Hello,

We sell equipment to university and works laboratories, and we want our own portable oil-sealed rotary vane vacuum pump. It will rough out small chambers and back a diffusion or turbo pump. We expect to sell about 1,000 a year.

It should sweep at least 1.2 m³/h and reach 0.002 mbar on a dry, closed inlet. Chambers are often damp, so it must carry water vapour without spoiling its oil. People forget to vent the line. If the pump stops under vacuum, neither oil nor air may get back into their chamber.

The inlet must take a standard KF16 clamp and centring ring. The exhaust goes to a hose of 11 to 12 mm bore. Supply is 220 V, 50 Hz, single phase, and the metalwork must be earthed. The pump runs all day in rooms from 10 to 40 °C and has to start from cold.

It stands loose on a bench or trolley shelf, in a space 350 mm long, 170 mm wide and 210 mm high, cord and hoses aside. One person carries it in one hand, so keep it under 10 kg with oil, and let whatever they lift it by take twice its weight. Users must be able to check and change the oil themselves. Our service bench must be able to replace the wearing parts with ordinary hand tools.

Works cost should stay near €350, motor included. That leaves little for tooling at this volume.

We have turning, milling, grinding, sheet metal, welding and assembly in house. Around us are foundries for every casting method, forges, plastic and rubber moulders, extruders, sintering and printing firms, spring makers, heat treaters and platers.

Please let us have a design we can build a first batch from.

Regards,
Product manager, laboratory equipment

# The design

## What the brief fixes

- **Sweep:** 1.2 m³/h at a four-pole motor's 1,400 rpm needs 14.3 cm³ a turn.
- **Pressure:** 0.002 mbar against 1,000 mbar outside is a ratio of 500,000. Leakage past the rotor decides this, so running gaps must be hundredths of a millimetre.
- **Gas load:** 1 bar across a rotor 37.9 mm in diameter and 20 mm long is 76 N, or 38 N a bearing.
- **Lifting:** 8.3 kg × 9.81 × 2 = 163 N; I use 170 N.

## Choosing a layout that fits the shelf

| Question | Chosen | Alternative | Why the alternative loses |
|---|---|---|---|
| Stages | two in series | one | it must hold the whole ratio across one 0.05 mm sealing gap |
| Drive | motor in line | belt, motor beside or above | 118 mm case + 108 mm motor = 226 mm, over both width and height |
| Rotor support | own bearings and a coupling | rotor on the motor shaft | motor end play would use up the 0.025 mm end gaps |
| Pump body | stack of plates and rings | one bored block | the sealing gap would hang on the bore's position; a ring can be set on a shim |
| Capacitor | beside the terminal box | behind the motor | 308 + 110 = 418 mm, over 350 mm |
| Housings | gravity die cast | pressure die cast | dearer dies to repay over 1,000 sets a year |

## Sizing the two stages

Both bores are 46 mm, with the rotor axis 4 mm off centre. The rotor is 37.9 mm in diameter, which leaves 0.05 mm at the sealing line. A vane shuts off about 400 mm² of chamber section twice a turn:

2 × 400 mm² × 20 mm = 16 cm³; × 1,400 × 60 = 1.34 m³/h.

The second stage is 9 mm long, since it receives gas that is already compressed. A relief valve on the first stage lets out what the second cannot take at high inlet pressure.

The motor gives 120 W / 147 rad/s = 0.82 Nm. Gas work is at most about 1 bar × 16 cm³ × 23.3 turns/s = 37 W, or 0.25 Nm. I estimate cold oil drag at 0.5 Nm. The margin is thin, and a motor with only a run capacitor usually starts on less than its rated torque. I must get the starting torque from its maker before release, and a 10 °C start must be tested. Shallow pockets round the bearings cut that drag.

## Holding hundredths in a stack

Three iron plates carry the journals, and two dowels line them up. The dowels are tight in the rear plate and slip in the others. The rings between the plates clear the dowels. Each ring is slid against a shim and locked by two M3 screws, so no chamber bore needs a perfect position. Ground faces meet metal to metal, and O-rings sunk in the rings seal the joints.

Three M5 × 65 screws pull the stack against the case's rear wall. The cover stands 0.3 mm clear of the stack, so its gasket alone takes the cover screws' load. Two 2.5 mm O-rings bridge that gap at the gas and air passages. Each is squeezed from 2.5 to 1.95 mm, or 22%.

The first rotor has a closed vane slot, so both its journals stay whole. The second is slotted from one end, and a tongue on the first rotor fills that end and takes the drive.

Phenolic laminate vanes run in pairs, pushed apart by springs. Spring length varies from 19.3 to 20.1 mm round the turn. At an estimated 0.72 N/mm from 25.5 mm free, that gives 3.9 to 4.5 N a spring. I accept the extra rubbing so that the short vanes follow the wall when ballast air enters.

## Damp gas, and a stop under vacuum

Vapour condenses when it is compressed. A knob-operated valve therefore admits air to the second stage after its inlet has shut, and the exhaust valve opens before the vapour turns to water. A ball and spring stop backflow through this passage.

If the pump stops under vacuum, oil fills the stack and rises in the inlet neck. A hollow 8 mm ball floats up 23 mm to an O-ring. It weighs 0.16 g and displaces 0.27 cm³ × 0.87 = 0.23 g of oil. The 6 mm ring also narrows the inlet, which costs some pumping speed at low pressure.

## Materials and processes at 1,000 a year

| Pieces | Material | Process | What it asks |
|---|---|---|---|
| Case, cover, carrier, box, lid | aluminium A356 | gravity die cast, milled, painted | draft; stock on sealing faces |
| Plates, stators | cast iron | turned, milled, ground | passages open to a face or drilled |
| Rotors | 42CrMo4 | turned, milled, nitrided, ground; long slot broached | grinding stock |
| Vanes | phenolic laminate | milled | plain section, drilled backs |
| Inlet flange, coupling hubs | aluminium 6061-T6 | turned; jaws milled, socket and keyways broached | a relief behind the flange's thread |
| Plugs, ballast body | brass | turned, nickel plated | reliefs behind threads |
| Knob | PA6 | injection moulded | draft |
| Baffle | stainless 304 | laser cut, bent | one thickness |
| Capacitor bracket, foot rails | S355 | laser cut, bent, painted | one thickness; a gooseneck punch for the rails, whose legs are deeper than their web is wide |
| Top plate | S235 | laser cut, tapped | flat outline |
| Handle | S235 rod, 8 mm | bent, zinc plated | one radius; a slotted leg takes up span error |
| Gaskets | aramid paper | die cut | flat outlines |

The cost aim decides the housings and the sheet parts. Laser cutting and bending need no dedicated press tools, and both coupling hubs are the same piece.

## What we buy

The motor is an IEC 56 B14 capacitor motor with thermal protection, ordered with a tapped pad on top instead of a terminal box, and with a terminal behind its protector for the ballast's solenoid valve. We also buy that valve, the run capacitor, lip seal, O-rings, balls, inlet screen, mist filter, switch, fuse, gland, cord and fasteners.

## Building it from the case outwards

1. Screw the rails under the case and press in the lip seal.
2. Build the stack on the rear plate, setting each ring on its shim. Add the valves.
3. Bolt the stack into the case. Fit the hubs and cushion, then the motor on its carrier. The cushion has 1.5 mm of end slack, so the motor cannot push on the rotors.
4. Close the front with gasket and cover. Fit the ballast valve, top plate, float and inlet flange.
5. Mount and wire the box, fill with oil, and test earth, insulation and pressure.

## Check against the brief

| Target | Verdict |
|---|---|
| 1.2 m³/h swept | met: 1.34 |
| 0.002 mbar | to be tested |
| Water vapour | missed until the ballast air is worked out for the dampest chamber and its hole sized; then to be tested with the ballast valve open |
| No oil or air back into the line | missed if the ballast valve is left open, as air then enters through it; to be tested with it shut; the ballast's air must be piped through a normally closed solenoid valve, fed from behind the motor's thermal protector, and its air hole brought out from under the knob to take the pipe, at some cost |
| KF16 inlet | met: 30 mm rim, 17.2 mm recess |
| Exhaust hose, 11 to 12 mm | met: barb crests 12.6 mm |
| 220 V, 50 Hz, earthed | supply met; box and lid have earth screws and lock washers bond the box to the motor, bonding of the other metalwork to be tested |
| All day, 10 to 40 °C, cold start | to be tested, once the motor's starting torque is known to exceed the cold drag |
| 350 × 170 × 210 mm | met as drawn: 308 × 145 × 202; to be worked out again with the grip, box and capacitor moved and the solenoid valve placed |
| Loose on a bench or trolley shelf | not shown, as the pump stands on the painted steel edges of its foot rails; creep while running to be tested, with rubber edging to go on the rails if they slide |
| Under 10 kg | met: 8.2 kg dry and 0.13 kg of oil make 8.3 kg, with the solenoid valve to add |
| Lift at twice its weight | missed, as the pump hangs at a slant and could twist out of the hand; once the grip has moved, to be tested at twice the final weight and at least 170 N; rod at mid-grip, pulled straight, 85 N × 41.5 mm / 50 mm³ = 71 MPa |
| Oil check and change by the user | met: sight glass, filler and drain on the outside; the 29 mm foot rails hold the cover's lower edge 22 mm up, so a dish 20 mm high and 65 mm wide fits under it, between the rails; 9 mm rails would leave 2 mm, and the pump would have to be drained at the bench's edge, where it can fall |
| Wearing parts with hand tools | met: four cover screws, three stack screws, and one hub set screw reached through the carrier's slot with the lowest carrier screw out; all four carrier screws free the coupling cushion |
| €350 works cost | not costed; bought motor, gravity dies and laser-cut sheet serve it, but parts, labour and tooling must be priced, solenoid valve included, before release |

**Trade-offs I accept, save where I name a change:**

- The case takes only 0.15 l of oil, so damp work means frequent changes. The brief wants the oil unspoilt, so the ballast air must be worked out for the dampest chamber and its hole sized to suit. No hole keeps a cold pump dry, so the instructions have users run it warm, ballast open, before damp work.
- The motor's centre lies about 120 mm behind the handle, so the pump hangs motor-down when carried. It could twist out of the hand, so the grip must move back over the whole pump's centre of gravity, still to be worked out, and the terminal box and capacitor back to clear the fingers and the handle's leg, with the capacitor's bracket on the box, as the motor's fan cowl is only 12 mm behind it.
- Strong vane springs cost some wear.

The solenoid valve, its terminal on the motor, moved grip, moved terminal box and capacitor, and new air hole are not yet in the model that follows. All must be in before you build a first batch.

design.py (build123d, millimetres) builds the pieces and their assembly, and ends with product, the parts list, where each made piece names the folder of its shop programs. Its other words: bodies: what moves as one, the first standing still; joins: how the copies of a body hold; joints: a tree, each at 0 in the pose drawn; after: joints that move first; holds_by: the pair that keeps a setting, or hand, or load; flexible: thin and springy; stops: copies that meet at the end of a range; followers: pushed along until they touch; springs: their two ends; cables: drawn only; order: each copy with the way it comes from, and how far; show: about six seconds of the product at work; slack: loose by nature, but captive; along: threaded on before the wire is fixed; limbs: a latch, tab or flap that bends as part of its piece; yearly: how many are made in a year; spec: the ratings, loads, sizes and flows of such a product; harnesses: wires and cables with their ends, holds and runs, cut to length; fills: oil, gas, sand, potting or vacuum in a vessel, not drawn. Part 1 of 3:

FILE: design.py
"""Two-stage oil-sealed rotary vane vacuum pump, 1.4 m3/h, 220 V 50 Hz.

Pieces on the shaft's axis are drawn as seen from the front, with their own z toward the viewer."""
from math import acos, cos, degrees, hypot, radians, sin, sqrt, tan

from build123d import *


UP = (Align.CENTER, Align.CENTER, Align.MIN)
DOWN = (Align.CENTER, Align.CENTER, Align.MAX)
CUT = Mode.SUBTRACT


def polar(r, angle, x=0):
    return (x + r * cos(radians(angle)), r * sin(radians(angle)))


def corners(width, height):
    return [(i * width / 2, j * height / 2) for i, j in ((1, 1), (-1, 1), (-1, -1), (1, -1))]


# Drum and corner lugs, common to cover and case
AXIS_Z = 81
DRUM_R, SQUARE, LUG_R, FOOT_R, BLEND_R = 59, 104, 9.5, 4, 8
COVER_SCREWS = corners(85, 85)
CLEAR = {3: 3.4, 4: 4.5, 5: 5.5, 8: 9}
SPOT_D, SPOT_DEPTH = 10, 1
GASKET_T, GASKET_GAP = 0.5, 0.45  # firm jointing, free and fitted, that bears the screws' whole load
DRAFT = 1.5
EDGE_BREAK = 0.3  # on cut edges that a hand meets

# Front cover
COVER_T, FACE_H, FACE_W, FACE_DRAFT = 8, 20, 62, 3
GLASS_X, GLASS_BOSS_R, GLASS_BORE, WINDOW_D, GLASS_T = 39.5, 18.8, 28, 21, 4
CLIP_T, CLIP_GROOVE_D, CLIP_GROOVE_W, CLIP_LAND = 1.2, 29.4, 1.3, 2  # DIN 472, bore 28
GLASS_D = GLASS_BORE - 0.4
GLASS_TOP = FACE_H - CLIP_LAND - CLIP_T
GLASS_FLOOR = GLASS_TOP - GLASS_T - 2
INLET_X, INLET_H, NECK_D, NECK_TOP = -19, 11.3, 17, 68.5
INLET_BORE, KF_THREAD, NECK_SEAT, NECK_THREAD, NECK_DEPTH = 8, 12, 15, 16.5, 45.5
CORD, RING_W, RING_SEAT = 1.5, 2, 1.15  # O-rings, and the width and depth of their grooves
PORT_CORD, PORT_SEAT, COVER_GAP = 2.5, 1.65, 0.3  # thick O-rings bridge the gap from cover to cartridge
BALLAST_TILT, BALLAST_H, BALLAST_SEAT, BALLAST_DEPTH = 18.5, 10.5, 57, 16
DRAIN_Z, DRAIN_H, DRAIN_SEAT = -48, 10, 13
ARROW = [(0, 8), (-1, 7.5), (-4.3, -1.8), (-2.3, -1.8), (-2.3, -7.5), (2.3, -7.5), (2.3, -1.8), (4.3, -1.8), (1, 7.5)]
ARROW_Z, ARROW_DEPTH = 35.5, 1.2
LABEL_X, LABEL_W, LABEL_T, RIVET_PITCH, RIVET_D, RIVET_DEPTH = -4, 50, 0.5, 44, 2, 4.5
LABELS = {"upper": (14, 12), "lower": (-5.3, 26)}  # height of the middle, and size
RIVETS = [(LABEL_X + side * RIVET_PITCH / 2, z) for z, _ in LABELS.values() for side in (-1, 1)]
PORT_D, PORT_L, FILLER_L = 10, 12, 7  # plugs and ballast body: M10 x 1
FIBRE_T, FIBRE_GAP = 1, 0.9  # sealing washers, free and fitted

# Cartridge, about the centre of its bores; the rotors turn clockwise
DISC_D, BORE_D, OFFSET = 80, 46, 4
SEAL_GAP, END_GAP, JOURNAL_PLAY = 0.05, 0.025, 0.04
VANE_END = 0.04  # at each end, as warm laminate grows more than iron
ROTOR_D = BORE_D - 2 * (OFFSET + SEAL_GAP)
END_T, LONG, MIDDLE_T, SHORT = 10, 20, 12, 9
JOURNAL_D, STUB_L, TONGUE_L = 20, {LONG: 7, SHORT: 6}, 5
POCKET_D, POCKET_DEPTH = 30, 0.5  # oil pocket at each bearing's mouth: it clears the shoulder's fillet and eases a cold start
TIE_R, TIE_ANGLES, TIE_SINK = 35, (55, 175, 295), 5.5
TIES = [polar(TIE_R, a) for a in TIE_ANGLES]
DOWELS = [polar(TIE_R, a) for a in (105, 340)]
DOWEL_D, DOWEL_L, DOWEL_SEAT = 5, 60, 9.5
DOWEL_TIGHT, DOWEL_SLIP = DOWEL_D - 0.01, DOWEL_D + 0.03  # in the rear plate, and in the other two; the stators clear the dowels
STATOR_SCREWS = [polar(35.5, a) for a in (75, 255)]  # they hold each stator once its sealing gap is set on a shim
STATOR_SEAT, STATOR_SINK_D, STATOR_THREAD = 5, 6, 6
INLET_R, INLET_ANGLE, OUTLET_ANGLE = 30.5, 139, 216
CHANNEL_R, CHANNEL_W = 26.25, 4
RING_R, RING_EYE = CHANNEL_R + CHANNEL_W / 2 + RING_W, INLET_BORE / 2 + RING_W  # the stators' O-rings run round channels and inlet
LONG_PORT, SHORT_PORT = (INLET_R, INLET_BORE, 10), (CHANNEL_R, CHANNEL_W, 4)  # radius, width, depth
AIR_ANGLE, AIR_PORT_ANGLE, AIR_D, AIR_W = 80, -85, 3, 2
JET_R, JET_ANGLE, JET_D, OIL_D = 20.5, -80, 0.5, 3
WEEP_D, WEEP_L = 1, 4  # oil holes of the long rotor's bearings, whose play meters the oil to that stage
SEAL_WAY_W, SEAL_WAY_DEPTH, SEAL_WAY_R = 4, 1.5, 13.5  # oil way and vent of the lip seal
RUN_OUT_ANGLE, RUN_OUT_D, RUN_OUT_W, RUN_OUT_DEPTH = 202, 20, 3, 1.2  # groove from the outlet toward the sealing line
RUN_OUT = polar((BORE_D - RUN_OUT_D) / 2 + RUN_OUT_DEPTH, RUN_OUT_ANGLE)
VALVE_FLAT, VALVE_HOLE, VALVE_SCREW, VALVE_THREAD = 33, 4, 15, 6
REED_W, REED_T, REED_END, STOP_T, STOP_ROOT, REED_LIFT = 8, 0.15, 4.5, 1, 4, 6
SLOT_W, SLOT_OVER, VANE_L, VANE_PLAY, SLOT_ANGLE = 6, 0.3, 20, 0.06, 45
TONGUE_T = SLOT_W - VANE_PLAY
SPRING_D, SPRING_WIRE, SPRING_FREE, SPRING_BORE, SPRING_SEAT = 2.8, 0.4, 25.5, 3, 7
SPRING_PLACES = {LONG: (5, 15), SHORT: (4.5,)}
SEAL_SHAFT, SEAL_D, SEAL_W = 15, 30, 7  # DIN 3760
SPIGOT_D, SPIGOT_L = SEAL_D - 0.04, 3
FRONT_Y = COVER_T + COVER_GAP + END_T  # rear faces, from the cover's lugs
LONG_Y = FRONT_Y + LONG
MIDDLE_Y = LONG_Y + MIDDLE_T
SHORT_Y = MIDDLE_Y + SHORT
PAD_Y = SHORT_Y + END_T

# Oil case and top plate
CASE_Y, LUG_END = 76, 63
CASE_L = CASE_Y - COVER_T - GASKET_GAP
ROOM_R, ROOM_TOP, BACK_T, PAD_H = 54.5, 51.5, 5.5, CASE_Y - PAD_Y
REGISTER_D, REGISTER_L, TIE_BOSS_L = 86, 4.5, 10
REGISTER_DEPTH = TIE_BOSS_L + 1  # the carrier is bored past the case's bosses
SEAL_FLOOR, SEAL_LEAD = PAD_H - SPIGOT_L - 0.3 - SEAL_W, 1  # shoulder and 30 degree lead-in for the lip seal
CASE_TIES = [polar(TIE_R, a, OFFSET) for a in TIE_ANGLES]
CARRIER_SCREWS = [polar(52, a) for a in (0, 90, 180, 270)]
TOP_FLAT, TOP_Y, TOP_W, TOP_L, TOP_T = 56, 32.5, 44, 44, 6
TOP_PAD_W, TOP_PAD_L = TOP_W + 4, TOP_L + 4
TOP_SCREWS = corners(32, 30)
HATCH, HATCH_DEPTH = (20, 36, 3.5), 7
CASE_THREADS = {"cover": 14, "cartridge": 11, "carrier": 12, "top": 9, "feet": 11.5}  # depths of M5
FILLER_Y, BARB_Y = -11, 11  # from the middle of the top plate
TOP_Z = AXIS_Z + TOP_FLAT + GASKET_GAP
BAFFLE_W, BAFFLE_T, BAFFLE_Y, FILTER_L, FILTER_T = 15, 0.6, (-5, 3.5, 17), 13, 11
BAFFLE_SCREWS, BAFFLE_THREAD = [(-4, -1.5), (4, -1.5)], 3.8

# Coupling, carrier and motor: IEC 56, flange B14
MOTOR_Y, MOTOR_R, MOTOR_L, MOTOR_SPIGOT = 120, 54, 170, 50
MOTOR_SCREWS = [polar(65 / 2, a) for a in (45, 135, 225, 315)]
SHAFT_D, SHAFT_L, KEY, KEY_L, KEY_SINK, KEYWAY_R = 9, 20, 3, 8, 1.8, 5.9  # DIN 6885
HUB_D, HUB_L, HUB_GAP, CUSHION_T = 30, 10, 7.5, 6
JAW_W, JAW_ROOT, JAW_L, JAW_LEAD = 8, 7, 6, 0.8
HUB_Y = MOTOR_Y - SHAFT_L - HUB_GAP
CARRIER_L, CARRIER_R, CARRIER_T = MOTOR_Y - CASE_Y, 50, 7
BELL_R, BELL_WALL, BELL_FLOOR = 42, 4.5, 5
BELL_SLOT, BELL_SLOT_W = (13, 29), 8  # underneath: it drains the bell and shows the coupling's gap and set screws

# Handle
ROD_D, HANDLE_Y, HANDLE_BEND = 8, 83, 18
HANDLE = [(41.5, 26), (41.5, 44.5), (48.5, 68), (48.5, 110.5)]  # corners of one half, from the axis
SOCKET_W, SOCKET_L, SOCKET_TOP, PIN_Z, PIN_D = 15, 14, 41, 32, 3
LEG_FLOAT = 1.5  # the right leg's socket and pin hole are slots, which take up the scatter of the bent span

# Feet
RAIL_X, RAIL_W, RAIL_T, RAIL_L, RAIL_H = 44.5, 22, 1.5, 200, AXIS_Z - SQUARE / 2  # tall enough for a drain dish under the cover
BAR_W, BAR_T, FOOT_SCREW_Y, COUNTERSINK_D = 15, 5, (31, 55), 11.2

# Fittings
KF_D, KF_RIM, KF_RECESS, KF_DEPTH, KF_TAPER, KF_H = 30, 3, 17.2, 2.5, 15, 6.5  # ISO 2861, KF16
THROAT_D, THROAT_Z = 12, 1.5
KF_STUB, KF_NOSE, KF_BORE, KF_KEY, KF_KEY_Z, SCREEN_T = 15, -18, 7.5, 7, -6, 0.8
FLOAT_D, FLOAT_RING, FLOAT_GROOVE_D, FLOAT_LIP = 8, 6, 8.9, 0.6  # oil that is sucked back floats a ball against a ring in the nose
FILLER_D, FILLER_H, FILLER_SLOT = 15, 6, 2
DRAIN_D, DRAIN_NECK, DRAIN_L, DRAIN_RECESS = 19, 5, 9.5, (16, 0.5)
BARB = [(7.5, 0), (7.5, 1), (6.7, 1.8), (5.4, 9), (5.4, 10), (6.3, 13), (5.4, 17), (6.3, 21), (5.5, 24.5)]  # for hose of 11 to 12 bore
BARB_BORE, BARB_THREAD, BARB_STUB = 6.8, 12, 9
HEX_AF, HEX_H, STEM_D, STEM_TOP, SEAT_Z = 17, 4.5, 13, 17, 1.5
FRICTION_R, FRICTION_Z, AIR_HOLE_Z = 5.7, 13, 6.5
SPINDLE_D, SPINDLE_THREAD, SPINDLE_TOP, SHANK_D, SHANK_Z = 8, 8.5, 25, 6, 19
COLLAR_R, COLLAR_Z, WAIST_R, WAIST_TOP = 3.2, 4.2, 2, 10
BALLAST_TURNS, STOP_PIN_D, STOP_PIN_L = 2, 2, 10  # fully open, the spindle's collar meets a pin beside its waist
STOP_PIN = Plane((WAIST_R + 0.1 + STOP_PIN_D / 2, 0, COLLAR_Z + BALLAST_TURNS + STOP_PIN_D / 2), z_dir=(0, 1, 0))
PAD_D, PAD_T, PAD_SEAT = 4.5, 2, 1.5
BALL_D, BALL_BORE, BALL_SEAT, ORIFICE_D = 5, 5.5, -1, 1.5
BALL_Z = BALL_SEAT + BALL_BORE / 2 / tan(radians(59)) - BALL_D / 2 / sin(radians(59))
CHECK_D, CHECK_WIRE, CHECK_FREE, CHECK_BORE, CHECK_DEPTH = 4, 0.25, 22, 4.3, BALLAST_DEPTH + 5
CHECK_L = CHECK_DEPTH + FIBRE_GAP + BALL_Z - sqrt((BALL_D / 2) ** 2 - (CHECK_D / 2 - CHECK_WIRE) ** 2)
KNOB_Z, KNOB_H, KNOB_D, GRIP_D, GRIP_H, RIBS = 5.5, 22.5, 19.5, 22.5, 10, 24
CROWN_H, CROSS = 0.8, (18, 0.8, 0.3)

# Terminal box, switch and capacitor
BOX_Y, BOX_Z, BOX_W, BOX_L, BOX_H, LID_H, BOX_WALL = 160, AXIS_Z + 56.5, 76, 76, 23.5, 20.5, 4
BOX_SCREWS = corners(44, 44)
LID_SCREWS = corners(BOX_W - 12, BOX_L - 12)[::2]
NOTCH, NOTCH_DEPTH, LID_SINK_D, LID_THREAD = 12, 2.5, 8, 9.5
EARTH, EARTH_H, BOARD, TERMINAL_H = (-11, 19), 9, (32, 12, 16), 12
LID_EARTH, LID_EARTH_Z, LID_EARTH_THREAD, LUG_T = (18, 26), 11, 6, 0.8
FUSE, FUSE_BASE, FUSE_H = (26, -4), (10, 24, 4.5), 9
LOCK_T = {3: 0.4, 4: 0.5, 8: 0.8}  # serrated washers DIN 6798 A
LEAD_X, GLAND_X, ENTRY_H, GROMMET_HOLE, GLAND_D = -13, 12, 13.5, 12, 12
LEAD_CLIP, LEAD_CLIP_Z, LEAD_CLIP_W, LEAD_CLIP_T = (-2.5, -25), 8.3, 8, 1.2  # screw and P-clip on the capacitor's lead
LID_TOP = BOX_Z + BOX_H + LID_H
GUARD_W, GUARD_L, GUARD_H, GUARD_T, GUARD_R = 26, 50, 20, 2, 12
SWITCH_SLOT, SWITCH_PITCH = (12, 16), 36
CAN_X, CAN_Z, CAN_Y, CAN_D, CAN_L, CAN_STUD = -63.5, AXIS_Z + 73.5, 92, 45, 110, 12
LEAD_D, CAN_OUTLET, AMPS = 8, (14, 13.5, CAN_L - 8), 1.4
PLUG_D, PLUG_X, PLUG_Y = 36, 45, 320
BRACKET_T, BRACKET_FOOT, WING_H, WING_TOP, BRACKET_HOLES = 4, 26, 24, 17, [(-28, 19), (-12, 19)]


# ---------------------------------------------------------------- features used in many pieces

def holes(places, d, z, depth, plane=Plane.XY):
    """Cylinders that go down from z, to be cut away."""
    return [Solid.make_cylinder(d / 2, depth, Plane(plane.location * Pos(x, y, z - depth))) for x, y in places]


def turned(profile):
    """A body of revolution from (radius, z) corners."""
    with BuildPart() as body:
        with BuildSketch(Plane.XZ):
            Polygon(*profile, align=None)
        revolve()
    return body.part


def port_stub(length=PORT_L, d=PORT_D):
    """Profile of a threaded stub under z = 0, with its chamfer and relief."""
    r = d / 2
    return [(r - 0.7, -length), (r, 0.7 - length), (r, -2), (r - 0.7, -2), (r - 0.7, 0)]


def drum_outline(foot_stock=0):
    with BuildSketch() as outline:
        with Locations((0, -foot_stock / 2)):
            Rectangle(SQUARE, SQUARE + foot_stock)
        fillet(outline.vertices().group_by(Axis.Y)[-1], LUG_R)
        fillet(outline.vertices().group_by(Axis.Y)[0], FOOT_R)
        Circle(DRUM_R)
        fillet([v for v in outline.vertices() if abs(hypot(v.X, v.Y) - DRUM_R) < 0.01 and abs(v.Y) > 1], BLEND_R)
    return outline.sketch


def room_outline():
    with BuildSketch() as room:
        Circle(ROOM_R)
        with Locations((0, ROOM_TOP)):
            Rectangle(SQUARE, 10, align=(Align.CENTER, Align.MIN), mode=CUT)
    return room.sketch


def edges_at(part, z):
    return part.edges().filter_by(lambda e: abs(e.bounding_box().min.Z - z) + abs(e.bounding_box().max.Z - z) < 0.01)


def rim_at(part, z):
    """The outline of the flat face at that height."""
    return part.faces().filter_by(Plane.XY).sort_by(lambda f: abs(f.center().Z - z))[0].outer_wire()


FROM_ABOVE = Plane((0, 0, 0), (1, 0, 0), (0, 1, 0))
FROM_BELOW = Plane((0, 0, 0), (1, 0, 0), (0, -1, 0))
NECK = Plane((INLET_X, NECK_TOP, INLET_H), (1, 0, 0), (0, 1, 0))
BALLAST = Plane((*polar(BALLAST_SEAT, 90 - BALLAST_TILT), BALLAST_H), polar(1, -BALLAST_TILT), polar(1, 90 - BALLAST_TILT))
VALVE = Plane((*polar(VALVE_FLAT, OUTLET_ANGLE), SHORT / 2), polar(1, OUTLET_ANGLE + 90), polar(1, OUTLET_ANGLE))
INLET_PORT, AIR_PORT = polar(INLET_R, INLET_ANGLE, OFFSET), polar(CHANNEL_R, AIR_ANGLE, OFFSET)
AIR_DEPTH = BALLAST_SEAT - hypot(*AIR_PORT) + 2
# The inlet's cross hole opens a slot in the floor of the neck's bore, on which the float rests without shutting it
COVER_PORTS = [(INLET_PORT, INLET_BORE, INLET_H + 5, 14), (AIR_PORT, AIR_D, BALLAST_H, 9)]  # place, bore, depth, O-ring seat
CENTRE, ROTOR_AXIS = [(0, 0)], [(-OFFSET, 0)]


# ---------------------------------------------------------------- castings

def raised_face():
    """The raised face with the sight-glass boss, blended into the flange and bounded by the drum."""
    lean = tan(radians(FACE_DRAFT))
    with BuildPart() as face:
        with BuildSketch(Plane.XY.offset(COVER_T)) as outline:
            with Locations((0, -GLASS_BOSS_R)):
                Rectangle(FACE_W, SQUARE, align=(Align.CENTER, Align.MIN))
                Rectangle(GLASS_X, GLASS_BOSS_R, align=Align.MIN)
            with Locations((GLASS_X, 0)):
                Circle(GLASS_BOSS_R)
            fillet([v for v in outline.vertices() if abs(abs(v.X) - FACE_W / 2) < 0.01], 4)
        extrude(amount=FACE_H - COVER_T, taper=FACE_DRAFT)
        with Locations((0, 0, COVER_T)):
            Cylinder(2 * DRUM_R, 2, align=DOWN)
        fillet(edges_at(face, COVER_T).sort_by(SortBy.LENGTH)[:-1], 3)
        fillet(edges_at(face, FACE_H), 0.8)
        with BuildPart(mode=Mode.INTERSECT) as drum:
            Cone(DRUM_R, DRUM_R - FACE_H * lean, FACE_H, align=UP, rotation=(0, 0, 180))
            fillet(edges_at(drum, FACE_H), 1.5)
    return face.part


def cover_casting(stock=0):
    with BuildPart() as cover:
        extrude(drum_outline(), COVER_T, taper=2)
        fillet(edges_at(cover, COVER_T), 2)
        if stock:
            extrude(drum_outline(), -stock)
        add(raised_face())
        with BuildSketch(NECK.offset(stock).rotated((0, 270, 0))):  # inlet neck
            Circle(NECK_D / 2 - 0.2 - stock * tan(radians(1)))
        extrude(amount=-20 - stock, taper=-1)
        fillet(cover.edges(Select.NEW), 1)
        with Locations((0, DRAIN_Z, COVER_T)):
            Cone(8.5, 8, DRAIN_H - COVER_T + stock, align=UP)
        with BuildSketch(Plane.XY.offset(FACE_H)):  # flow arrows
            with Locations(Pos(0, ARROW_Z), Pos(INLET_X, ARROW_Z) * Rot(Z=180)):
                Polygon(*ARROW, align=None)
        extrude(amount=-ARROW_DEPTH, taper=5, mode=CUT)
        with BuildSketch(Plane.XY.offset(-stock)):  # oil pocket behind the face
            with Locations((-2.5, 0)):
                RectangleRounded(46, 24, 6)
        extrude(amount=FACE_H - 7 + stock, taper=FACE_DRAFT, mode=CUT)
        fillet(edges_at(cover, FACE_H - 7), 1.5)
        with BuildSketch(Plane.XY.offset(-stock)):
            with Locations((GLASS_X - 12, 0)):
                SlotCenterToCenter(24, 23)
        extrude(amount=5 + stock, taper=FACE_DRAFT, mode=CUT)
        with Locations((GLASS_X, 0, FACE_H)):  # cored lead for the sight glass
            Cone(12, 13, FACE_H - GLASS_FLOOR - 1, align=DOWN, mode=CUT)
    return cover.part


def make_front_cover():
    glass = [(GLASS_X, 0)]
    with BuildPart() as cover:
        add(cover_casting())
        add(holes(COVER_SCREWS, CLEAR[5], COVER_T, COVER_T), mode=CUT)
        add(holes(COVER_SCREWS, SPOT_D, COVER_T, SPOT_DEPTH), mode=CUT)
        add(holes(glass, WINDOW_D, FACE_H, FACE_H), mode=CUT)
        add(holes(glass, GLASS_BORE, FACE_H, FACE_H - GLASS_FLOOR), mode=CUT)
        add(holes(glass, CLIP_GROOVE_D, FACE_H - CLIP_LAND, CLIP_GROOVE_W), mode=CUT)
        add(holes([(0, DRAIN_Z)], PORT_D, DRAIN_H, DRAIN_H), mode=CUT)
        add(holes([(0, DRAIN_Z)], DRAIN_SEAT, DRAIN_H, RING_SEAT), mode=CUT)
        add(holes(RIVETS, RIVET_D, FACE_H, RIVET_DEPTH), mode=CUT)
        for d, depth in ((NECK_SEAT, RING_SEAT), (KF_THREAD, NECK_THREAD), (KF_THREAD - 1, NECK_DEPTH)):
            add(holes(CENTRE, d, 0, depth, NECK), mode=CUT)
        add(holes(CENTRE, 20, 5, 5, BALLAST), mode=CUT)
        for d, depth in ((PORT_D, BALLAST_DEPTH - 3), (PORT_D - 1, BALLAST_DEPTH), (CHECK_BORE, CHECK_DEPTH), (AIR_D, AIR_DEPTH)):
            add(holes(CENTRE, d, 0, depth, BALLAST), mode=CUT)
        for port, d, height, seat in COVER_PORTS:
            add(holes([port], d, height, height), mode=CUT)
            add(holes([port], seat, PORT_SEAT, PORT_SEAT), mode=CUT)
    return cover.part


def case_casting(stock=0):
    front = Plane.XY.offset(CASE_L)
    with BuildPart() as case:
        extrude(front * drum_outline(2.5 * stock), CASE_Y - LUG_END - CASE_L, taper=DRAFT)
        fillet(edges_at(case, CASE_Y - LUG_END), 1.5)
        with BuildSketch(front):
            Circle(DRUM_R)
        extrude(amount=-CASE_L, taper=DRAFT)
        with BuildSketch(front):  # pad for the top plate
            with Locations((0, TOP_FLAT + 2.5)):
                Rectangle(TOP_PAD_W, 10, align=(Align.CENTER, Align.MAX))
        extrude(amount=-TOP_PAD_L, taper=DRAFT)
        if stock:
            for end in (0, -1):
                extrude(case.faces().sort_by(Axis.Z)[end], stock)
        with BuildSketch(Plane.XY.offset(-stock)):  # register for the carrier
            Circle(REGISTER_D / 2 + stock)
        extrude(amount=-REGISTER_L, taper=3 * stock)
        with Locations(*CASE_TIES):
            Cone(4.4, 4.8, TIE_BOSS_L, align=DOWN)
        with BuildSketch(front.offset(stock)) as room:  # oil room, with two ribs for the top screws
            add(room_outline())
            with Locations(*[(x, ROOM_TOP) for x, _ in TOP_SCREWS[:2]]):
                SlotOverall(17, 9, rotation=90, mode=CUT)
            fillet([v for v in room.vertices() if v.Y > ROOM_TOP - 2], 1.8)
        extrude(amount=BACK_T - CASE_L - stock, taper=DRAFT, mode=CUT)
        with Locations((OFFSET, 0, BACK_T)):  # pad for the cartridge
            Cone(DISC_D / 2 + 0.5, DISC_D / 2, PAD_H - BACK_T + stock, align=UP)
        fillet(case.edges(Select.LAST).group_by(Axis.Z)[0], 1.5)
        with Locations(*[(x, y, BACK_T) for x, y in CARRIER_SCREWS]):
            Cone(5.2, 4.7, 12, align=UP)
        with Locations((0, 0, PAD_H + stock)):
            Cone(SEAL_D / 2 - 3, SEAL_D / 2 - 2, PAD_H + REGISTER_L + 2 * stock, align=DOWN, mode=CUT)
    return case.part


CASE_TOP = Plane((0, TOP_FLAT, CASE_Y - TOP_Y), (1, 0, 0), (0, 1, 0))
CASE_FEET = [(side * RAIL_X, CASE_Y - y) for side in (-1, 1) for y in FOOT_SCREW_Y]


def make_oil_case():
    with BuildPart() as case:
        add(case_casting(1))
        split(bisect_by=Plane.XY.offset(CASE_L), keep=Keep.BOTTOM)  # machined faces
        add(holes([(OFFSET, 0)], DISC_D + 2, PAD_H + 2, 2), mode=CUT)
        with BuildSketch():
            Circle(DRUM_R)
            Circle(REGISTER_D / 2 - 0.02, mode=CUT)
        extrude(amount=-TIE_BOSS_L, mode=CUT)
        with Locations(CASE_TOP):
            Box(SQUARE, SQUARE, 5, align=UP, mode=CUT)
        with Locations((-RAIL_X, -SQUARE / 2), (RAIL_X, -SQUARE / 2)):
            Box(RAIL_W + 2, 10, CASE_L, align=(Align.CENTER, Align.MAX, Align.MIN), mode=CUT)
        chamfer(case.faces().sort_by(Axis.Y)[-1].edges().filter_by(lambda e: abs(e.center().X) > TOP_W / 2), EDGE_BREAK)
        chamfer(rim_at(case, 0).edges(), EDGE_BREAK)
        with BuildSketch(CASE_TOP):
            RectangleRounded(*HATCH)
        extrude(amount=-HATCH_DEPTH, mode=CUT)
        add(holes(CENTRE, SEAL_D, PAD_H, PAD_H - SEAL_FLOOR), mode=CUT)
        with Locations((0, 0, PAD_H)):
            Cone(SEAL_D / 2, SEAL_D / 2 + SEAL_LEAD * tan(radians(30)), SEAL_LEAD, align=DOWN, mode=CUT)
        add(holes(COVER_SCREWS, 5, CASE_L, CASE_THREADS["cover"]), mode=CUT)
        add(holes(CASE_TIES, 5, PAD_H, CASE_THREADS["cartridge"]), mode=CUT)
        add(holes(CARRIER_SCREWS, 5, 0, CASE_THREADS["carrier"], -Plane.XY), mode=CUT)
        add(holes(TOP_SCREWS, 5, 0, CASE_THREADS["top"], CASE_TOP), mode=CUT)
        add(holes(CASE_FEET, 5, SQUARE / 2, CASE_THREADS["feet"], FROM_BELOW), mode=CUT)
    return case.part


HANDLE_PINS = [(side * HANDLE[0][0], PIN_Z) for side in (-1, 1)]
SOCKETS = [(x, HANDLE_Y - CASE_Y) for x, _ in HANDLE_PINS]
SOCKET_D, SOCKET_DEPTH = ROD_D + 0.1, SOCKET_TOP - HANDLE[0][1] + 0.5
PIN_HOLE = PIN_D + 0.1


def leg_slot(place, width):
    with BuildSketch() as slot:
        with Locations(place):
            SlotCenterToCenter(LEG_FLOAT, width)
    return slot.sketch


def carrier_casting(stock=0):
    with BuildPart() as carrier:
        with BuildSketch(Plane.XY.offset(stock)) as flange:
            Circle(CARRIER_R)
            for angle in (0, 90):
                SlotCenterToCenter(2 * CARRIER_SCREWS[0][0], 12.6, rotation=angle)
            fillet([v for v in flange.vertices() if abs(hypot(v.X, v.Y) - CARRIER_R) < 0.01], 2.5)
        extrude(amount=-CARRIER_T - stock, taper=2)
        with BuildSketch():
            Circle(BELL_R + BELL_WALL)
        extrude(amount=-CARRIER_L - stock, taper=DRAFT)
        fillet(edges_at(carrier, -CARRIER_T).sort_by(SortBy.LENGTH)[-1], 1.5)
        with BuildSketch(Plane.XY.offset(stock)):  # sockets for the handle
            with Locations(*[(x, SOCKET_TOP) for x, _ in HANDLE_PINS]):
                RectangleRounded(SOCKET_W, 22, 2, align=(Align.CENTER, Align.MAX))
        extrude(amount=-SOCKET_L - stock, taper=2)
        with BuildSketch(Plane.XY.offset(stock)):
            Circle(BELL_R)
        extrude(amount=BELL_FLOOR - CARRIER_L - stock, taper=DRAFT, mode=CUT)
        fillet(edges_at(carrier, BELL_FLOOR - CARRIER_L), 2)
        with Locations((0, 0, BELL_FLOOR - CARRIER_L)):
            Cone(MOTOR_SPIGOT / 2 - 1.5, MOTOR_SPIGOT / 2 - 1, BELL_FLOOR + stock, align=DOWN, mode=CUT)
    return carrier.part


def make_motor_carrier():
    floor = BELL_FLOOR - CARRIER_L
    with BuildPart() as carrier:
        add(carrier_casting())
        for z in (0, -CARRIER_L):
            chamfer(rim_at(carrier, z).edges(), EDGE_BREAK)
        add(holes(CENTRE, REGISTER_D, 0, REGISTER_DEPTH), mode=CUT)
        add(holes(CENTRE, MOTOR_SPIGOT, floor, BELL_FLOOR), mode=CUT)
        add(holes(MOTOR_SCREWS, CLEAR[5], floor, BELL_FLOOR), mode=CUT)
        add(holes(MOTOR_SCREWS, SPOT_D, floor, SPOT_DEPTH), mode=CUT)
        add(holes(CARRIER_SCREWS, CLEAR[5], 0, CARRIER_T), mode=CUT)
        add(holes(CARRIER_SCREWS, SPOT_D, SPOT_DEPTH - CARRIER_T, 2), mode=CUT)
        add(holes(SOCKETS, SOCKET_D, SOCKET_TOP, SOCKET_DEPTH, FROM_ABOVE), mode=CUT)
        extrude(FROM_ABOVE.offset(SOCKET_TOP) * leg_slot(SOCKETS[1], SOCKET_D), -SOCKET_DEPTH, mode=CUT)
        add(holes(HANDLE_PINS, PIN_D, 0, SOCKET_L), mode=CUT)
        with BuildSketch(FROM_BELOW.offset(BELL_R + BELL_WALL)):
            SlotCenterPoint((0, -sum(BELL_SLOT) / 2), (0, -BELL_SLOT[0]), BELL_SLOT_W)
        extrude(amount=-BELL_WALL - 2, mode=CUT)
    return carrier.part


def tray(height, stock):
    """Box and lid as cast: open toward +z at z = 0, with posts in two corners."""
    rim = Plane.XY.offset(stock)
    with BuildPart() as body:
        with BuildSketch(rim):
            RectangleRounded(BOX_W, BOX_L, 2)
        extrude(amount=-height - stock, taper=DRAFT)
        fillet(edges_at(body, -height), 0.8)
        with BuildSketch(rim) as room:
            Rectangle(BOX_W - 2 * BOX_WALL, BOX_L - 2 * BOX_WALL)
            with Locations(*corners(BOX_W, BOX_L)[::2]):
                Rectangle(2 * NOTCH - 2, 2 * NOTCH - 2, mode=CUT)
            fillet(room.vertices(), 3)
        extrude(amount=BOX_WALL - height - stock, taper=DRAFT, mode=CUT)
        fillet(edges_at(body, BOX_WALL - height), 1)
    return body.part


def box_casting(stock=0):
    with BuildPart() as box:
        with Locations((0, 0, BOX_H)):
            add(tray(BOX_H, stock))
        with Locations((*EARTH, BOX_WALL)):
            Cone(5.5, 5, EARTH_H - BOX_WALL + stock, align=UP)
        with Locations((*LEAD_CLIP, BOX_WALL)):
            Cone(5, 4.5, LEAD_CLIP_Z - BOX_WALL, align=UP)
        with BuildSketch(Plane.XY.offset(BOX_WALL)):  # opening for the motor's terminal board
            RectangleRounded(BOARD[0] + 6, BOARD[1] + 6, 3)
        extrude(amount=-BOX_WALL, taper=3, mode=CUT)
    return box.part


ENTRY_IN = (BOX_H - ENTRY_H) * tan(radians(DRAFT))
GLAND = Plane((GLAND_X, BOX_L / 2 - ENTRY_IN, ENTRY_H), (1, 0, 0), (0, *polar(1, -DRAFT)))
GROMMET = Plane((LEAD_X, ENTRY_IN - BOX_L / 2, ENTRY_H), (1, 0, 0), (0, *polar(1, 180 + DRAFT)))


def make_terminal_box():
    with BuildPart() as box:
        add(box_casting())
        add(holes(BOX_SCREWS, CLEAR[4], BOX_WALL, BOX_WALL), mode=CUT)
        add(holes(LID_SCREWS, 4, BOX_H, LID_THREAD), mode=CUT)
        add(holes([EARTH], 4, EARTH_H, EARTH_H), mode=CUT)
        add(holes([LEAD_CLIP], 4, LEAD_CLIP_Z, LEAD_CLIP_Z), mode=CUT)
        add(holes([FUSE], 3, BOX_WALL, BOX_WALL), mode=CUT)
        add(holes(CENTRE, GLAND_D, 1, BOX_WALL + 2, GLAND), mode=CUT)
        add(holes(CENTRE, GROMMET_HOLE, 1, BOX_WALL + 2, GROMMET), mode=CUT)
    return box.part


SWITCH_SCREWS = [(0, side * SWITCH_PITCH / 2) for side in (-1, 1)]
LID_SEAT = LID_H - NOTCH_DEPTH - 4.5


def lid_casting(stock=0):
    with BuildPart() as lid:
        add(tray(LID_H, stock), rotation=(180, 0, 90))
        with Locations((*LID_EARTH, LID_H - BOX_WALL)):
            Cone(5, 5.5, LID_H - BOX_WALL - LID_EARTH_Z + stock, align=DOWN)
        with BuildSketch(Plane.XY.offset(LID_H)):
            with Locations(*corners(BOX_W, BOX_L)[::2]):
                RectangleRounded(2 * NOTCH, 2 * NOTCH, 5)
        extrude(amount=-NOTCH_DEPTH, taper=3, mode=CUT)
        with BuildSketch(Plane.XY.offset(LID_H - BOX_WALL)):
            RectangleRounded(SWITCH_SLOT[0] + 1, SWITCH_SLOT[1] + 1, 1.5)
        extrude(amount=BOX_WALL, taper=3, mode=CUT)
    return lid.part


def make_box_lid():
    with BuildPart() as lid:
        add(lid_casting())
        add(holes(LID_SCREWS, CLEAR[4], LID_H, LID_H), mode=CUT)
        add(holes(LID_SCREWS, LID_SINK_D, LID_H, LID_H - LID_SEAT), mode=CUT)
        add(holes(SWITCH_SCREWS, CLEAR[3], LID_H, BOX_WALL), mode=CUT)
        add(holes([LID_EARTH], 4, LID_EARTH_Z + LID_EARTH_THREAD, LID_EARTH_THREAD), mode=CUT)
    return lid.part


# ---------------------------------------------------------------- cartridge

def disc(thickness, dowel_hole):
    """What all five layers share: outside, screw holes and dowel holes."""
    with BuildPart() as layer:
        Cylinder(DISC_D / 2, thickness, align=UP)
        add(holes(TIES, CLEAR[5], thickness, thickness), mode=CUT)
        add(holes(DOWELS, dowel_hole, thickness, thickness), mode=CUT)
    return layer.part


def notch(radius, angle, width):
    """A port from the bore out to that radius."""
    with BuildSketch() as port:
        SlotCenterPoint(polar((BORE_D / 2 - 2 + radius) / 2, angle), polar(radius, angle), width)
    return port.sketch


def ring_line(out=0):
    """The middle line of a stator's O-ring, inside the screws and outside the ports, or a line so far out from it."""
    big, small, angle = RING_R + out, RING_EYE + out, degrees(acos((RING_R - RING_EYE) / INLET_R))
    with BuildLine() as line:
        bore = ThreePointArc(polar(big, angle), (-big, 0), polar(big, -angle))
        inlet = ThreePointArc(polar(small, -angle, INLET_R), (INLET_R + small, 0), polar(small, angle, INLET_R))
        Line(bore @ 1, inlet @ 0)
        Line(inlet @ 1, bore @ 0)
    return line.wire().rotate(Axis.Z, INLET_ANGLE)


FRONT_BEARING, OIL_WAY_L = STUB_L[LONG] + 0.5, (DISC_D - JOURNAL_D) / 2 + 1
FRONT_OIL, MIDDLE_OIL, REAR_OIL = (Plane((-OFFSET, -DISC_D / 2, z), z_dir=(0, -1, 0)) for z in (4, MIDDLE_T - 3, END_T / 2))


def oil_way(mouth):
    """From the bath up to a bearing of the long rotor."""
    step = WEEP_L - OIL_WAY_L
    return mouth * turned([(0, 0), (0, -OIL_WAY_L), (WEEP_D / 2, -OIL_WAY_L), (WEEP_D / 2, step - 0.6), (OIL_D / 2, step), (OIL_D / 2, 0)])


def make_front_plate():
    with BuildPart() as plate:
        add(disc(END_T, DOWEL_SLIP))
        add(holes(ROTOR_AXIS, JOURNAL_D, FRONT_BEARING, FRONT_BEARING), mode=CUT)
        add(holes(ROTOR_AXIS, POCKET_D, POCKET_DEPTH, POCKET_DEPTH), mode=CUT)
        add(oil_way(FRONT_OIL), mode=CUT)
        add(holes([polar(INLET_R, INLET_ANGLE)], INLET_BORE, END_T, END_T), mode=CUT)
        add(holes([polar(CHANNEL_R, AIR_ANGLE)], AIR_D, END_T, END_T), mode=CUT)
        with BuildSketch(Plane.XY.offset(END_T)):  # room for the screw heads
            with PolarLocations(TIE_R + 5, 3, TIE_ANGLES[0]):
                SlotCenterToCenter(10, SPOT_D)
        extrude(amount=-TIE_SINK, mode=CUT)
    return plate.part


def stator(length, port_radius, port_width, port_depth):
    with BuildPart() as ring:
        add(disc(length, CLEAR[5]))
        add(holes(CENTRE, BORE_D, length, length), mode=CUT)
        extrude(Pos(Z=length) * notch(port_radius, INLET_ANGLE, port_width), -port_depth, mode=CUT)
        with BuildSketch(Plane.XY, Plane.XY.offset(length - RING_SEAT)):  # O-ring grooves; the faces still meet metal to metal
            add(Face(ring_line(RING_W / 2), [ring_line(-RING_W / 2)]))
        extrude(amount=RING_SEAT, mode=CUT)
        add(holes(STATOR_SCREWS, CLEAR[3], length, length), mode=CUT)
        add(holes(STATOR_SCREWS, STATOR_SINK_D, length, length - STATOR_SEAT), mode=CUT)
        add(holes([RUN_OUT], RUN_OUT_D, (SHORT + RUN_OUT_W) / 2, RUN_OUT_W), mode=CUT)
        split(bisect_by=VALVE, keep=Keep.BOTTOM)
        add(holes(CENTRE, VALVE_HOLE, 0, 12, VALVE), mode=CUT)
        add(holes([(VALVE_SCREW, 0)], 3, 0, VALVE_THREAD, VALVE), mode=CUT)
    return ring.part


def make_long_stator():
    with BuildPart() as ring:
        add(stator(LONG, *LONG_PORT))
        add(holes([polar(CHANNEL_R, OUTLET_ANGLE)], CHANNEL_W, SHORT / 2, SHORT / 2), mode=CUT)
        add(holes([polar(CHANNEL_R, AIR_ANGLE)], AIR_D, LONG, LONG), mode=CUT)
    return ring.part


def make_short_stator():
    with BuildPart() as ring:
        add(stator(SHORT, *SHORT_PORT))
        extrude(Pos(Z=SHORT) * notch(CHANNEL_R, AIR_PORT_ANGLE, AIR_W), -AIR_W, mode=CUT)
    return ring.part


CHANNELS = [(INLET_ANGLE, OUTLET_ANGLE, CHANNEL_W, CHANNEL_W), (AIR_PORT_ANGLE, AIR_ANGLE, AIR_W, AIR_W)]


def make_middle_plate():
    with BuildPart() as plate:
        add(disc(MIDDLE_T, DOWEL_SLIP))
        add(holes(ROTOR_AXIS, JOURNAL_D, MIDDLE_T, MIDDLE_T), mode=CUT)
        for z in (POCKET_DEPTH, MIDDLE_T):
            add(holes(ROTOR_AXIS, POCKET_D, z, POCKET_DEPTH), mode=CUT)
        add(oil_way(MIDDLE_OIL), mode=CUT)
        add(holes(STATOR_SCREWS, 3, MIDDLE_T, STATOR_THREAD), mode=CUT)
        for start, end, width, depth in CHANNELS:  # gas from stage to stage, and ballast air
            with BuildSketch():
                SlotArc(Edge.make_circle(CHANNEL_R, start_angle=start, end_angle=end), width)
            extrude(amount=depth, mode=CUT)
        add(holes([polar(CHANNEL_R, OUTLET_ANGLE)], CHANNEL_W, MIDDLE_T, MIDDLE_T - CHANNEL_W), mode=CUT)
        add(holes([polar(CHANNEL_R, AIR_ANGLE)], AIR_D, MIDDLE_T, MIDDLE_T), mode=CUT)
    return plate.part


OIL_FEEDS = [(REAR_OIL, OIL_WAY_L), (Plane((*polar(DISC_D / 2, JET_ANGLE), END_T / 2), z_dir=polar(1, JET_ANGLE)), DISC_D / 2 - JET_R + 1)]


def make_rear_plate():
    with BuildPart() as plate:
        add(disc(END_T, DOWEL_TIGHT))
        with Locations(*ROTOR_AXIS):
            Cylinder(SPIGOT_D / 2, SPIGOT_L, align=DOWN)
        add(holes(ROTOR_AXIS, JOURNAL_D, END_T, END_T + SPIGOT_L), mode=CUT)
        add(holes(ROTOR_AXIS, POCKET_D, END_T, POCKET_DEPTH), mode=CUT)
        add(holes(STATOR_SCREWS, 3, END_T, STATOR_THREAD), mode=CUT)
        with BuildSketch(Plane.XY.offset(SEAL_WAY_DEPTH)):
            for side in (-1, 1):
                SlotCenterPoint((-OFFSET, side * DISC_D / 2), (-OFFSET, side * SEAL_WAY_R), SEAL_WAY_W)
        extrude(amount=-SEAL_WAY_DEPTH - SPIGOT_L, mode=CUT)
        for mouth, depth in OIL_FEEDS:  # oil from the bath to the bearing and to the jet
            add(holes(CENTRE, OIL_D, 0, depth, mouth), mode=CUT)
        add(holes([polar(JET_R, JET_ANGLE)], JET_D, END_T, END_T / 2), mode=CUT)
    return plate.part


JOURNAL_R = (JOURNAL_D - JOURNAL_PLAY) / 2
TONGUE_END = MIDDLE_T - 1.5


def rotor_profile(length):
    """From the rear journal over the body to the front stub."""
    top = length + STUB_L[length]
    return [(JOURNAL_R, END_GAP), (ROTOR_D / 2, END_GAP), (ROTOR_D / 2, length - END_GAP), (JOURNAL_R, length - END_GAP),
            (JOURNAL_R, top - 0.5), (JOURNAL_R - 0.5, top), (0, top)]


def make_long_rotor():
    with BuildPart() as rotor:
        add(turned([(0, -TONGUE_END), (JOURNAL_R - 0.5, -TONGUE_END), (JOURNAL_R, 0.5 - TONGUE_END), *rotor_profile(LONG)]))
        with Locations((0, 0, LONG / 2)):  # the slot leaves both journals whole
            Box(BORE_D, SLOT_W, LONG + 2 * SLOT_OVER, mode=CUT)
        with Locations((0, 0, -TONGUE_END)):  # tongue, square to the slot
            with GridLocations(TONGUE_T + 10, 0, 2, 1):
                Box(10, JOURNAL_D, TONGUE_L, align=UP, mode=CUT)
    return rotor.part


SHAFT_END = SHORT_Y - HUB_Y
SHAFT_PROFILE = [(SHAFT_D / 2 - 0.5, SHAFT_END), (SHAFT_D / 2 - 0.01, SHAFT_END + 0.5), (SHAFT_D / 2 - 0.01, SHAFT_END + HUB_L),
                 (SEAL_SHAFT / 2 - 0.7, SHAFT_END + HUB_L), (SEAL_SHAFT / 2, SHAFT_END + HUB_L + 1.5),
                 (SEAL_SHAFT / 2, -END_T - 2), (JOURNAL_R, -END_T - 2)]


def make_short_rotor():
    with BuildPart() as rotor:
        add(turned([(0, SHAFT_END), *SHAFT_PROFILE, *rotor_profile(SHORT)]))
        with Locations((0, 0, -SLOT_OVER)):  # in the stub, the long rotor's tongue fills the slot
            Box(BORE_D, SLOT_W, 2 * LONG, align=UP, mode=CUT)
        with Locations((0, 0, SHAFT_END + HUB_L / 2)):
            add(make_key(), mode=CUT)
    return rotor.part


def vane(stage):
    """The centre of the round tip is the origin; the vane slides along x."""
    thickness = SLOT_W - VANE_PLAY
    back = Plane((SLOT_W / 2 - VANE_L, 0, 0), (0, -1, 0), (-1, 0, 0))
    with BuildPart() as blade:
        with BuildSketch(Plane.XY.offset(VANE_END)):
            Circle(thickness / 2)
            Rectangle(VANE_L - SLOT_W / 2, thickness, align=(Align.MAX, Align.CENTER))
        extrude(amount=stage - 2 * VANE_END)
        add(holes([(0, z) for z in SPRING_PLACES[stage]], SPRING_BORE, 0, SPRING_SEAT, back), mode=CUT)
    return blade.part


def make_long_vane():
    return vane(LONG)


def make_short_vane():
    return vane(SHORT)


def vane_reach(angle):
    """From the rotor's axis to the centre of a tip that touches the bore."""
    x, y = polar(OFFSET, angle)
    return x + sqrt((BORE_D / 2 - (SLOT_W - VANE_PLAY) / 2) ** 2 - y ** 2)


SEAT_BACK = VANE_L - SLOT_W / 2 - SPRING_SEAT
SPRING_L = vane_reach(SLOT_ANGLE) + vane_reach(SLOT_ANGLE + 180) - 2 * SEAT_BACK


def tube(outer, inner, length):
    return turned([(inner / 2, 0), (outer / 2, 0), (outer / 2, length), (inner / 2, length)])


def make_vane_spring():
    return tube(SPRING_D, SPRING_D - 2 * SPRING_WIRE, SPRING_L)  # the room that the coil takes


def reed_outline():
    with BuildSketch() as strip:
        with Locations((VALVE_SCREW / 2, 0)):
            RectangleRounded(VALVE_SCREW + 2 * REED_END, REED_W, 2)
        with Locations((VALVE_SCREW, 0)):
            Circle(CLEAR[3] / 2, mode=CUT)
    return strip.sketch


def make_valve_reed():
    with BuildPart() as reed:
        extrude(reed_outline(), REED_T)
    return reed.part


def folded(path, thickness, radius, width, plane=Plane.XZ):
    """Bent sheet, from the corners of its middle line and its inside radius."""
    with BuildPart() as sheet:
        with BuildSketch(plane):
            with BuildLine() as middle:
                FilletPolyline(*path, radius=radius + thickness / 2)
            trace(middle.line, thickness)
        extrude(amount=width / 2, both=True)
    return sheet.part


STOP_ARM = VALVE_SCREW - STOP_ROOT + REED_END


def make_valve_stop():
    knee = VALVE_SCREW - STOP_ROOT
    x, z = polar(STOP_ARM, 180 - REED_LIFT, knee)
    with BuildPart() as stop:
        add(folded([(VALVE_SCREW + REED_END, STOP_T / 2), (knee, STOP_T / 2), (x, z + STOP_T / 2)], STOP_T, STOP_T, REED_W))
        add(holes([(VALVE_SCREW, 0)], CLEAR[3], STOP_T, STOP_T), mode=CUT)
    return stop.part


# ---------------------------------------------------------------- coupling

def make_coupling_hub():
    with BuildPart() as hub:
        Cylinder(HUB_D / 2, HUB_L, align=DOWN)
        with BuildSketch():
            Circle(HUB_D / 2)
            Rectangle(HUB_D + 2, JAW_W, mode=Mode.INTERSECT)
            Rectangle(2 * JAW_ROOT, HUB_D, mode=CUT)
        extrude(amount=JAW_L)
        chamfer(edges_at(hub, JAW_L).filter_by(Axis.X), JAW_LEAD)
        add(holes(CENTRE, SHAFT_D, 0, HUB_L), mode=CUT)
        Box(KEYWAY_R, KEY, HUB_L, align=(Align.MIN, Align.CENTER, Align.MAX), mode=CUT)
        add(holes([(0, -HUB_L / 2)], 4, 0, HUB_D / 2, Plane.YZ), mode=CUT)
    return hub.part


def make_coupling_cushion():
    with BuildPart() as cushion:
        with BuildSketch():
            Circle(HUB_D / 2)
            with PolarLocations(JAW_ROOT, 4):
                Rectangle(HUB_D, JAW_W, align=(Align.MIN, Align.CENTER), mode=CUT)
        extrude(amount=CUSHION_T)
    return cushion.part


# ---------------------------------------------------------------- ports and fittings

KF_BACK = KF_H - KF_RIM - (KF_D - NECK_D + 0.4) / 2 * tan(radians(KF_TAPER))
KF_OUTSIDE = [(5.25, KF_NOSE), (5.25, -KF_STUB), (6, 0.75 - KF_STUB), (6, -2), (5.25, -2), (5.25, 0), (NECK_D / 2 - 0.2, 0),
              (NECK_D / 2 - 0.2, KF_BACK), (KF_D / 2 - EDGE_BREAK, KF_H - KF_RIM - EDGE_BREAK * tan(radians(KF_TAPER))),
              (KF_D / 2, KF_H - KF_RIM + EDGE_BREAK), (KF_D / 2, KF_H - EDGE_BREAK), (KF_D / 2 - EDGE_BREAK, KF_H)]
KF_INSIDE = [(KF_RECESS / 2 + EDGE_BREAK, KF_H), (KF_RECESS / 2, KF_H - EDGE_BREAK), (KF_RECESS / 2, KF_H - KF_DEPTH),
             (THROAT_D / 2, KF_H - KF_DEPTH), (THROAT_D / 2, THROAT_Z), (5.25, THROAT_Z), (5.25, 0.9), (KF_KEY / 2 + 0.1, -0.1)]
FLOAT_GROOVE = (KF_NOSE + FLOAT_LIP, KF_NOSE + FLOAT_LIP + RING_SEAT)
FLOAT_SEAT = sum(FLOAT_GROOVE) / 2
FLOOR_GAP = sqrt((INLET_BORE / 2) ** 2 - (NECK_TOP - NECK_DEPTH - INLET_PORT[1]) ** 2)
FLOAT_Z = sqrt((FLOAT_D / 2) ** 2 - FLOOR_GAP ** 2) - NECK_DEPTH
FLOAT_LIFT = FLOAT_SEAT - sqrt((FLOAT_D + CORD) ** 2 - (FLOAT_RING + CORD) ** 2) / 2 - FLOAT_Z


def make_inlet_flange():
    with BuildPart() as flange:
        add(turned([*KF_OUTSIDE, *KF_INSIDE, (KF_INSIDE[-1][0], KF_NOSE)]))
        add(holes(CENTRE, KF_BORE, KF_KEY_Z, KF_KEY_Z - KF_NOSE), mode=CUT)
        add(holes(CENTRE, FLOAT_GROOVE_D, FLOAT_GROOVE[1], RING_SEAT), mode=CUT)
        with BuildSketch(Plane.XY.offset(KF_KEY_Z)):  # socket for a hexagon key
            RegularPolygon(KF_KEY / 2, 6, major_radius=False)
        extrude(amount=THROAT_Z - KF_KEY_Z, mode=CUT)
    return flange.part


def top_outline():
    with BuildSketch() as outline:
        RectangleRounded(TOP_W, TOP_L, 3)
        with Locations(*TOP_SCREWS):
            Circle(CLEAR[5] / 2, mode=CUT)
    return outline.sketch


def make_top_plate():
    with BuildPart() as plate:
        extrude(top_outline(), TOP_T)
        add(holes([(0, FILLER_Y)], PORT_D, TOP_T, TOP_T), mode=CUT)
        add(holes([(0, BARB_Y)], BARB_THREAD, TOP_T, TOP_T), mode=CUT)
        add(holes(BAFFLE_SCREWS, 3, BAFFLE_THREAD, BAFFLE_THREAD), mode=CUT)
    return plate.part


def make_top_gasket():
    with BuildPart() as gasket:
        with BuildSketch():
            add(top_outline())
            RectangleRounded(*HATCH, mode=CUT)
        extrude(amount=GASKET_T)
    return gasket.part


def make_cover_gasket():
    with BuildPart() as gasket:
        with BuildSketch():
            add(drum_outline())
            with Locations((0, TOP_FLAT)):
                Rectangle(SQUARE, 10, align=(Align.CENTER, Align.MIN), mode=CUT)
            add(room_outline(), mode=CUT)
            with Locations(*COVER_SCREWS):
                Circle(CLEAR[5] / 2, mode=CUT)
        extrude(amount=GASKET_T)
    return gasket.part


def make_baffle():
    foot, web, end = BAFFLE_Y
    high, low = -BAFFLE_T / 2, -BAFFLE_T / 2 - FILTER_T
    with BuildPart() as baffle:
        add(folded([(foot, high), (web, high), (web, low), (end, low)], BAFFLE_T, BAFFLE_T, BAFFLE_W, Plane.YZ))
        add(holes(BAFFLE_SCREWS, CLEAR[3], 0, BAFFLE_T), mode=CUT)
    return baffle.part


def make_hose_barb():
    return turned([(BARB_BORE / 2, -BARB_STUB), *port_stub(BARB_STUB, BARB_THREAD), *BARB, (BARB_BORE / 2, BARB[-1][1])])


FILLER = [(FILLER_D / 2, 0), (FILLER_D / 2, FILLER_H - 0.4), (FILLER_D / 2 - 0.4, FILLER_H)]
DRAIN = [(7.5, 0), (7.5, DRAIN_NECK), (DRAIN_D / 2, DRAIN_NECK), (DRAIN_D / 2, DRAIN_L - 0.6), (DRAIN_D / 2 - 0.6, DRAIN_L)]

def make_filler_plug():
    with BuildPart() as plug:
        add(turned([(0, -FILLER_L), *port_stub(FILLER_L), *FILLER, (0, FILLER_H)]))
        with Locations((0, 0, FILLER_H)):
            Box(FILLER_D, FILLER_SLOT, FILLER_SLOT, align=DOWN, mode=CUT)
    return plug.part


def make_drain_plug():
    with BuildPart() as plug:  # the knurled rim is drawn smooth
        add(turned([(0, -PORT_L), *port_stub(), *DRAIN, (0, DRAIN_L)]))
        add(holes(CENTRE, DRAIN_RECESS[0], DRAIN_L, DRAIN_RECESS[1]), mode=CUT)
    return plug.part


def make_sight_glass():
    with BuildPart() as glass:
        Cylinder(GLASS_D / 2, GLASS_T, align=UP)
    return glass.part


BALL_MOUTH = [(BALL_BORE / 2 + 0.75, -PORT_L), (BALL_BORE / 2, 0.75 - PORT_L)]


def make_ballast_body():
    cone = BALL_SEAT + (BALL_BORE - ORIFICE_D) / 2 / tan(radians(59))
    r, core = STEM_D / 2, SPINDLE_D / 2 - 0.5
    with BuildPart() as body:
        with BuildSketch():
            RegularPolygon(HEX_AF / 2, 6, major_radius=False)
        extrude(amount=HEX_H)
        add(turned([(0, -PORT_L), *port_stub(), (r, 0), (r, FRICTION_Z - 1), (FRICTION_R, FRICTION_Z - 1),
                    (FRICTION_R, FRICTION_Z + 1), (r, FRICTION_Z + 1), (r, STEM_TOP - 0.5), (r - 0.5, STEM_TOP), (0, STEM_TOP)]))
        add(turned([(0, -PORT_L), *BALL_MOUTH, (BALL_BORE / 2, BALL_SEAT), (ORIFICE_D / 2, cone), (ORIFICE_D / 2, SEAT_Z),
                    (core, SEAT_Z), (core, STEM_TOP), (0, STEM_TOP)]), mode=CUT)
        add(holes(CENTRE, SPINDLE_D, STEM_TOP, SPINDLE_THREAD), mode=CUT)
        add(holes([(0, -AIR_HOLE_Z)], ORIFICE_D, r, r, FROM_ABOVE), mode=CUT)
        add(holes(CENTRE, STOP_PIN_D, r, STEM_D, STOP_PIN), mode=CUT)
    return body.part


NOSE_Z = SEAT_Z + 0.15  # forced further, the nose meets the seat before the rubber is crushed
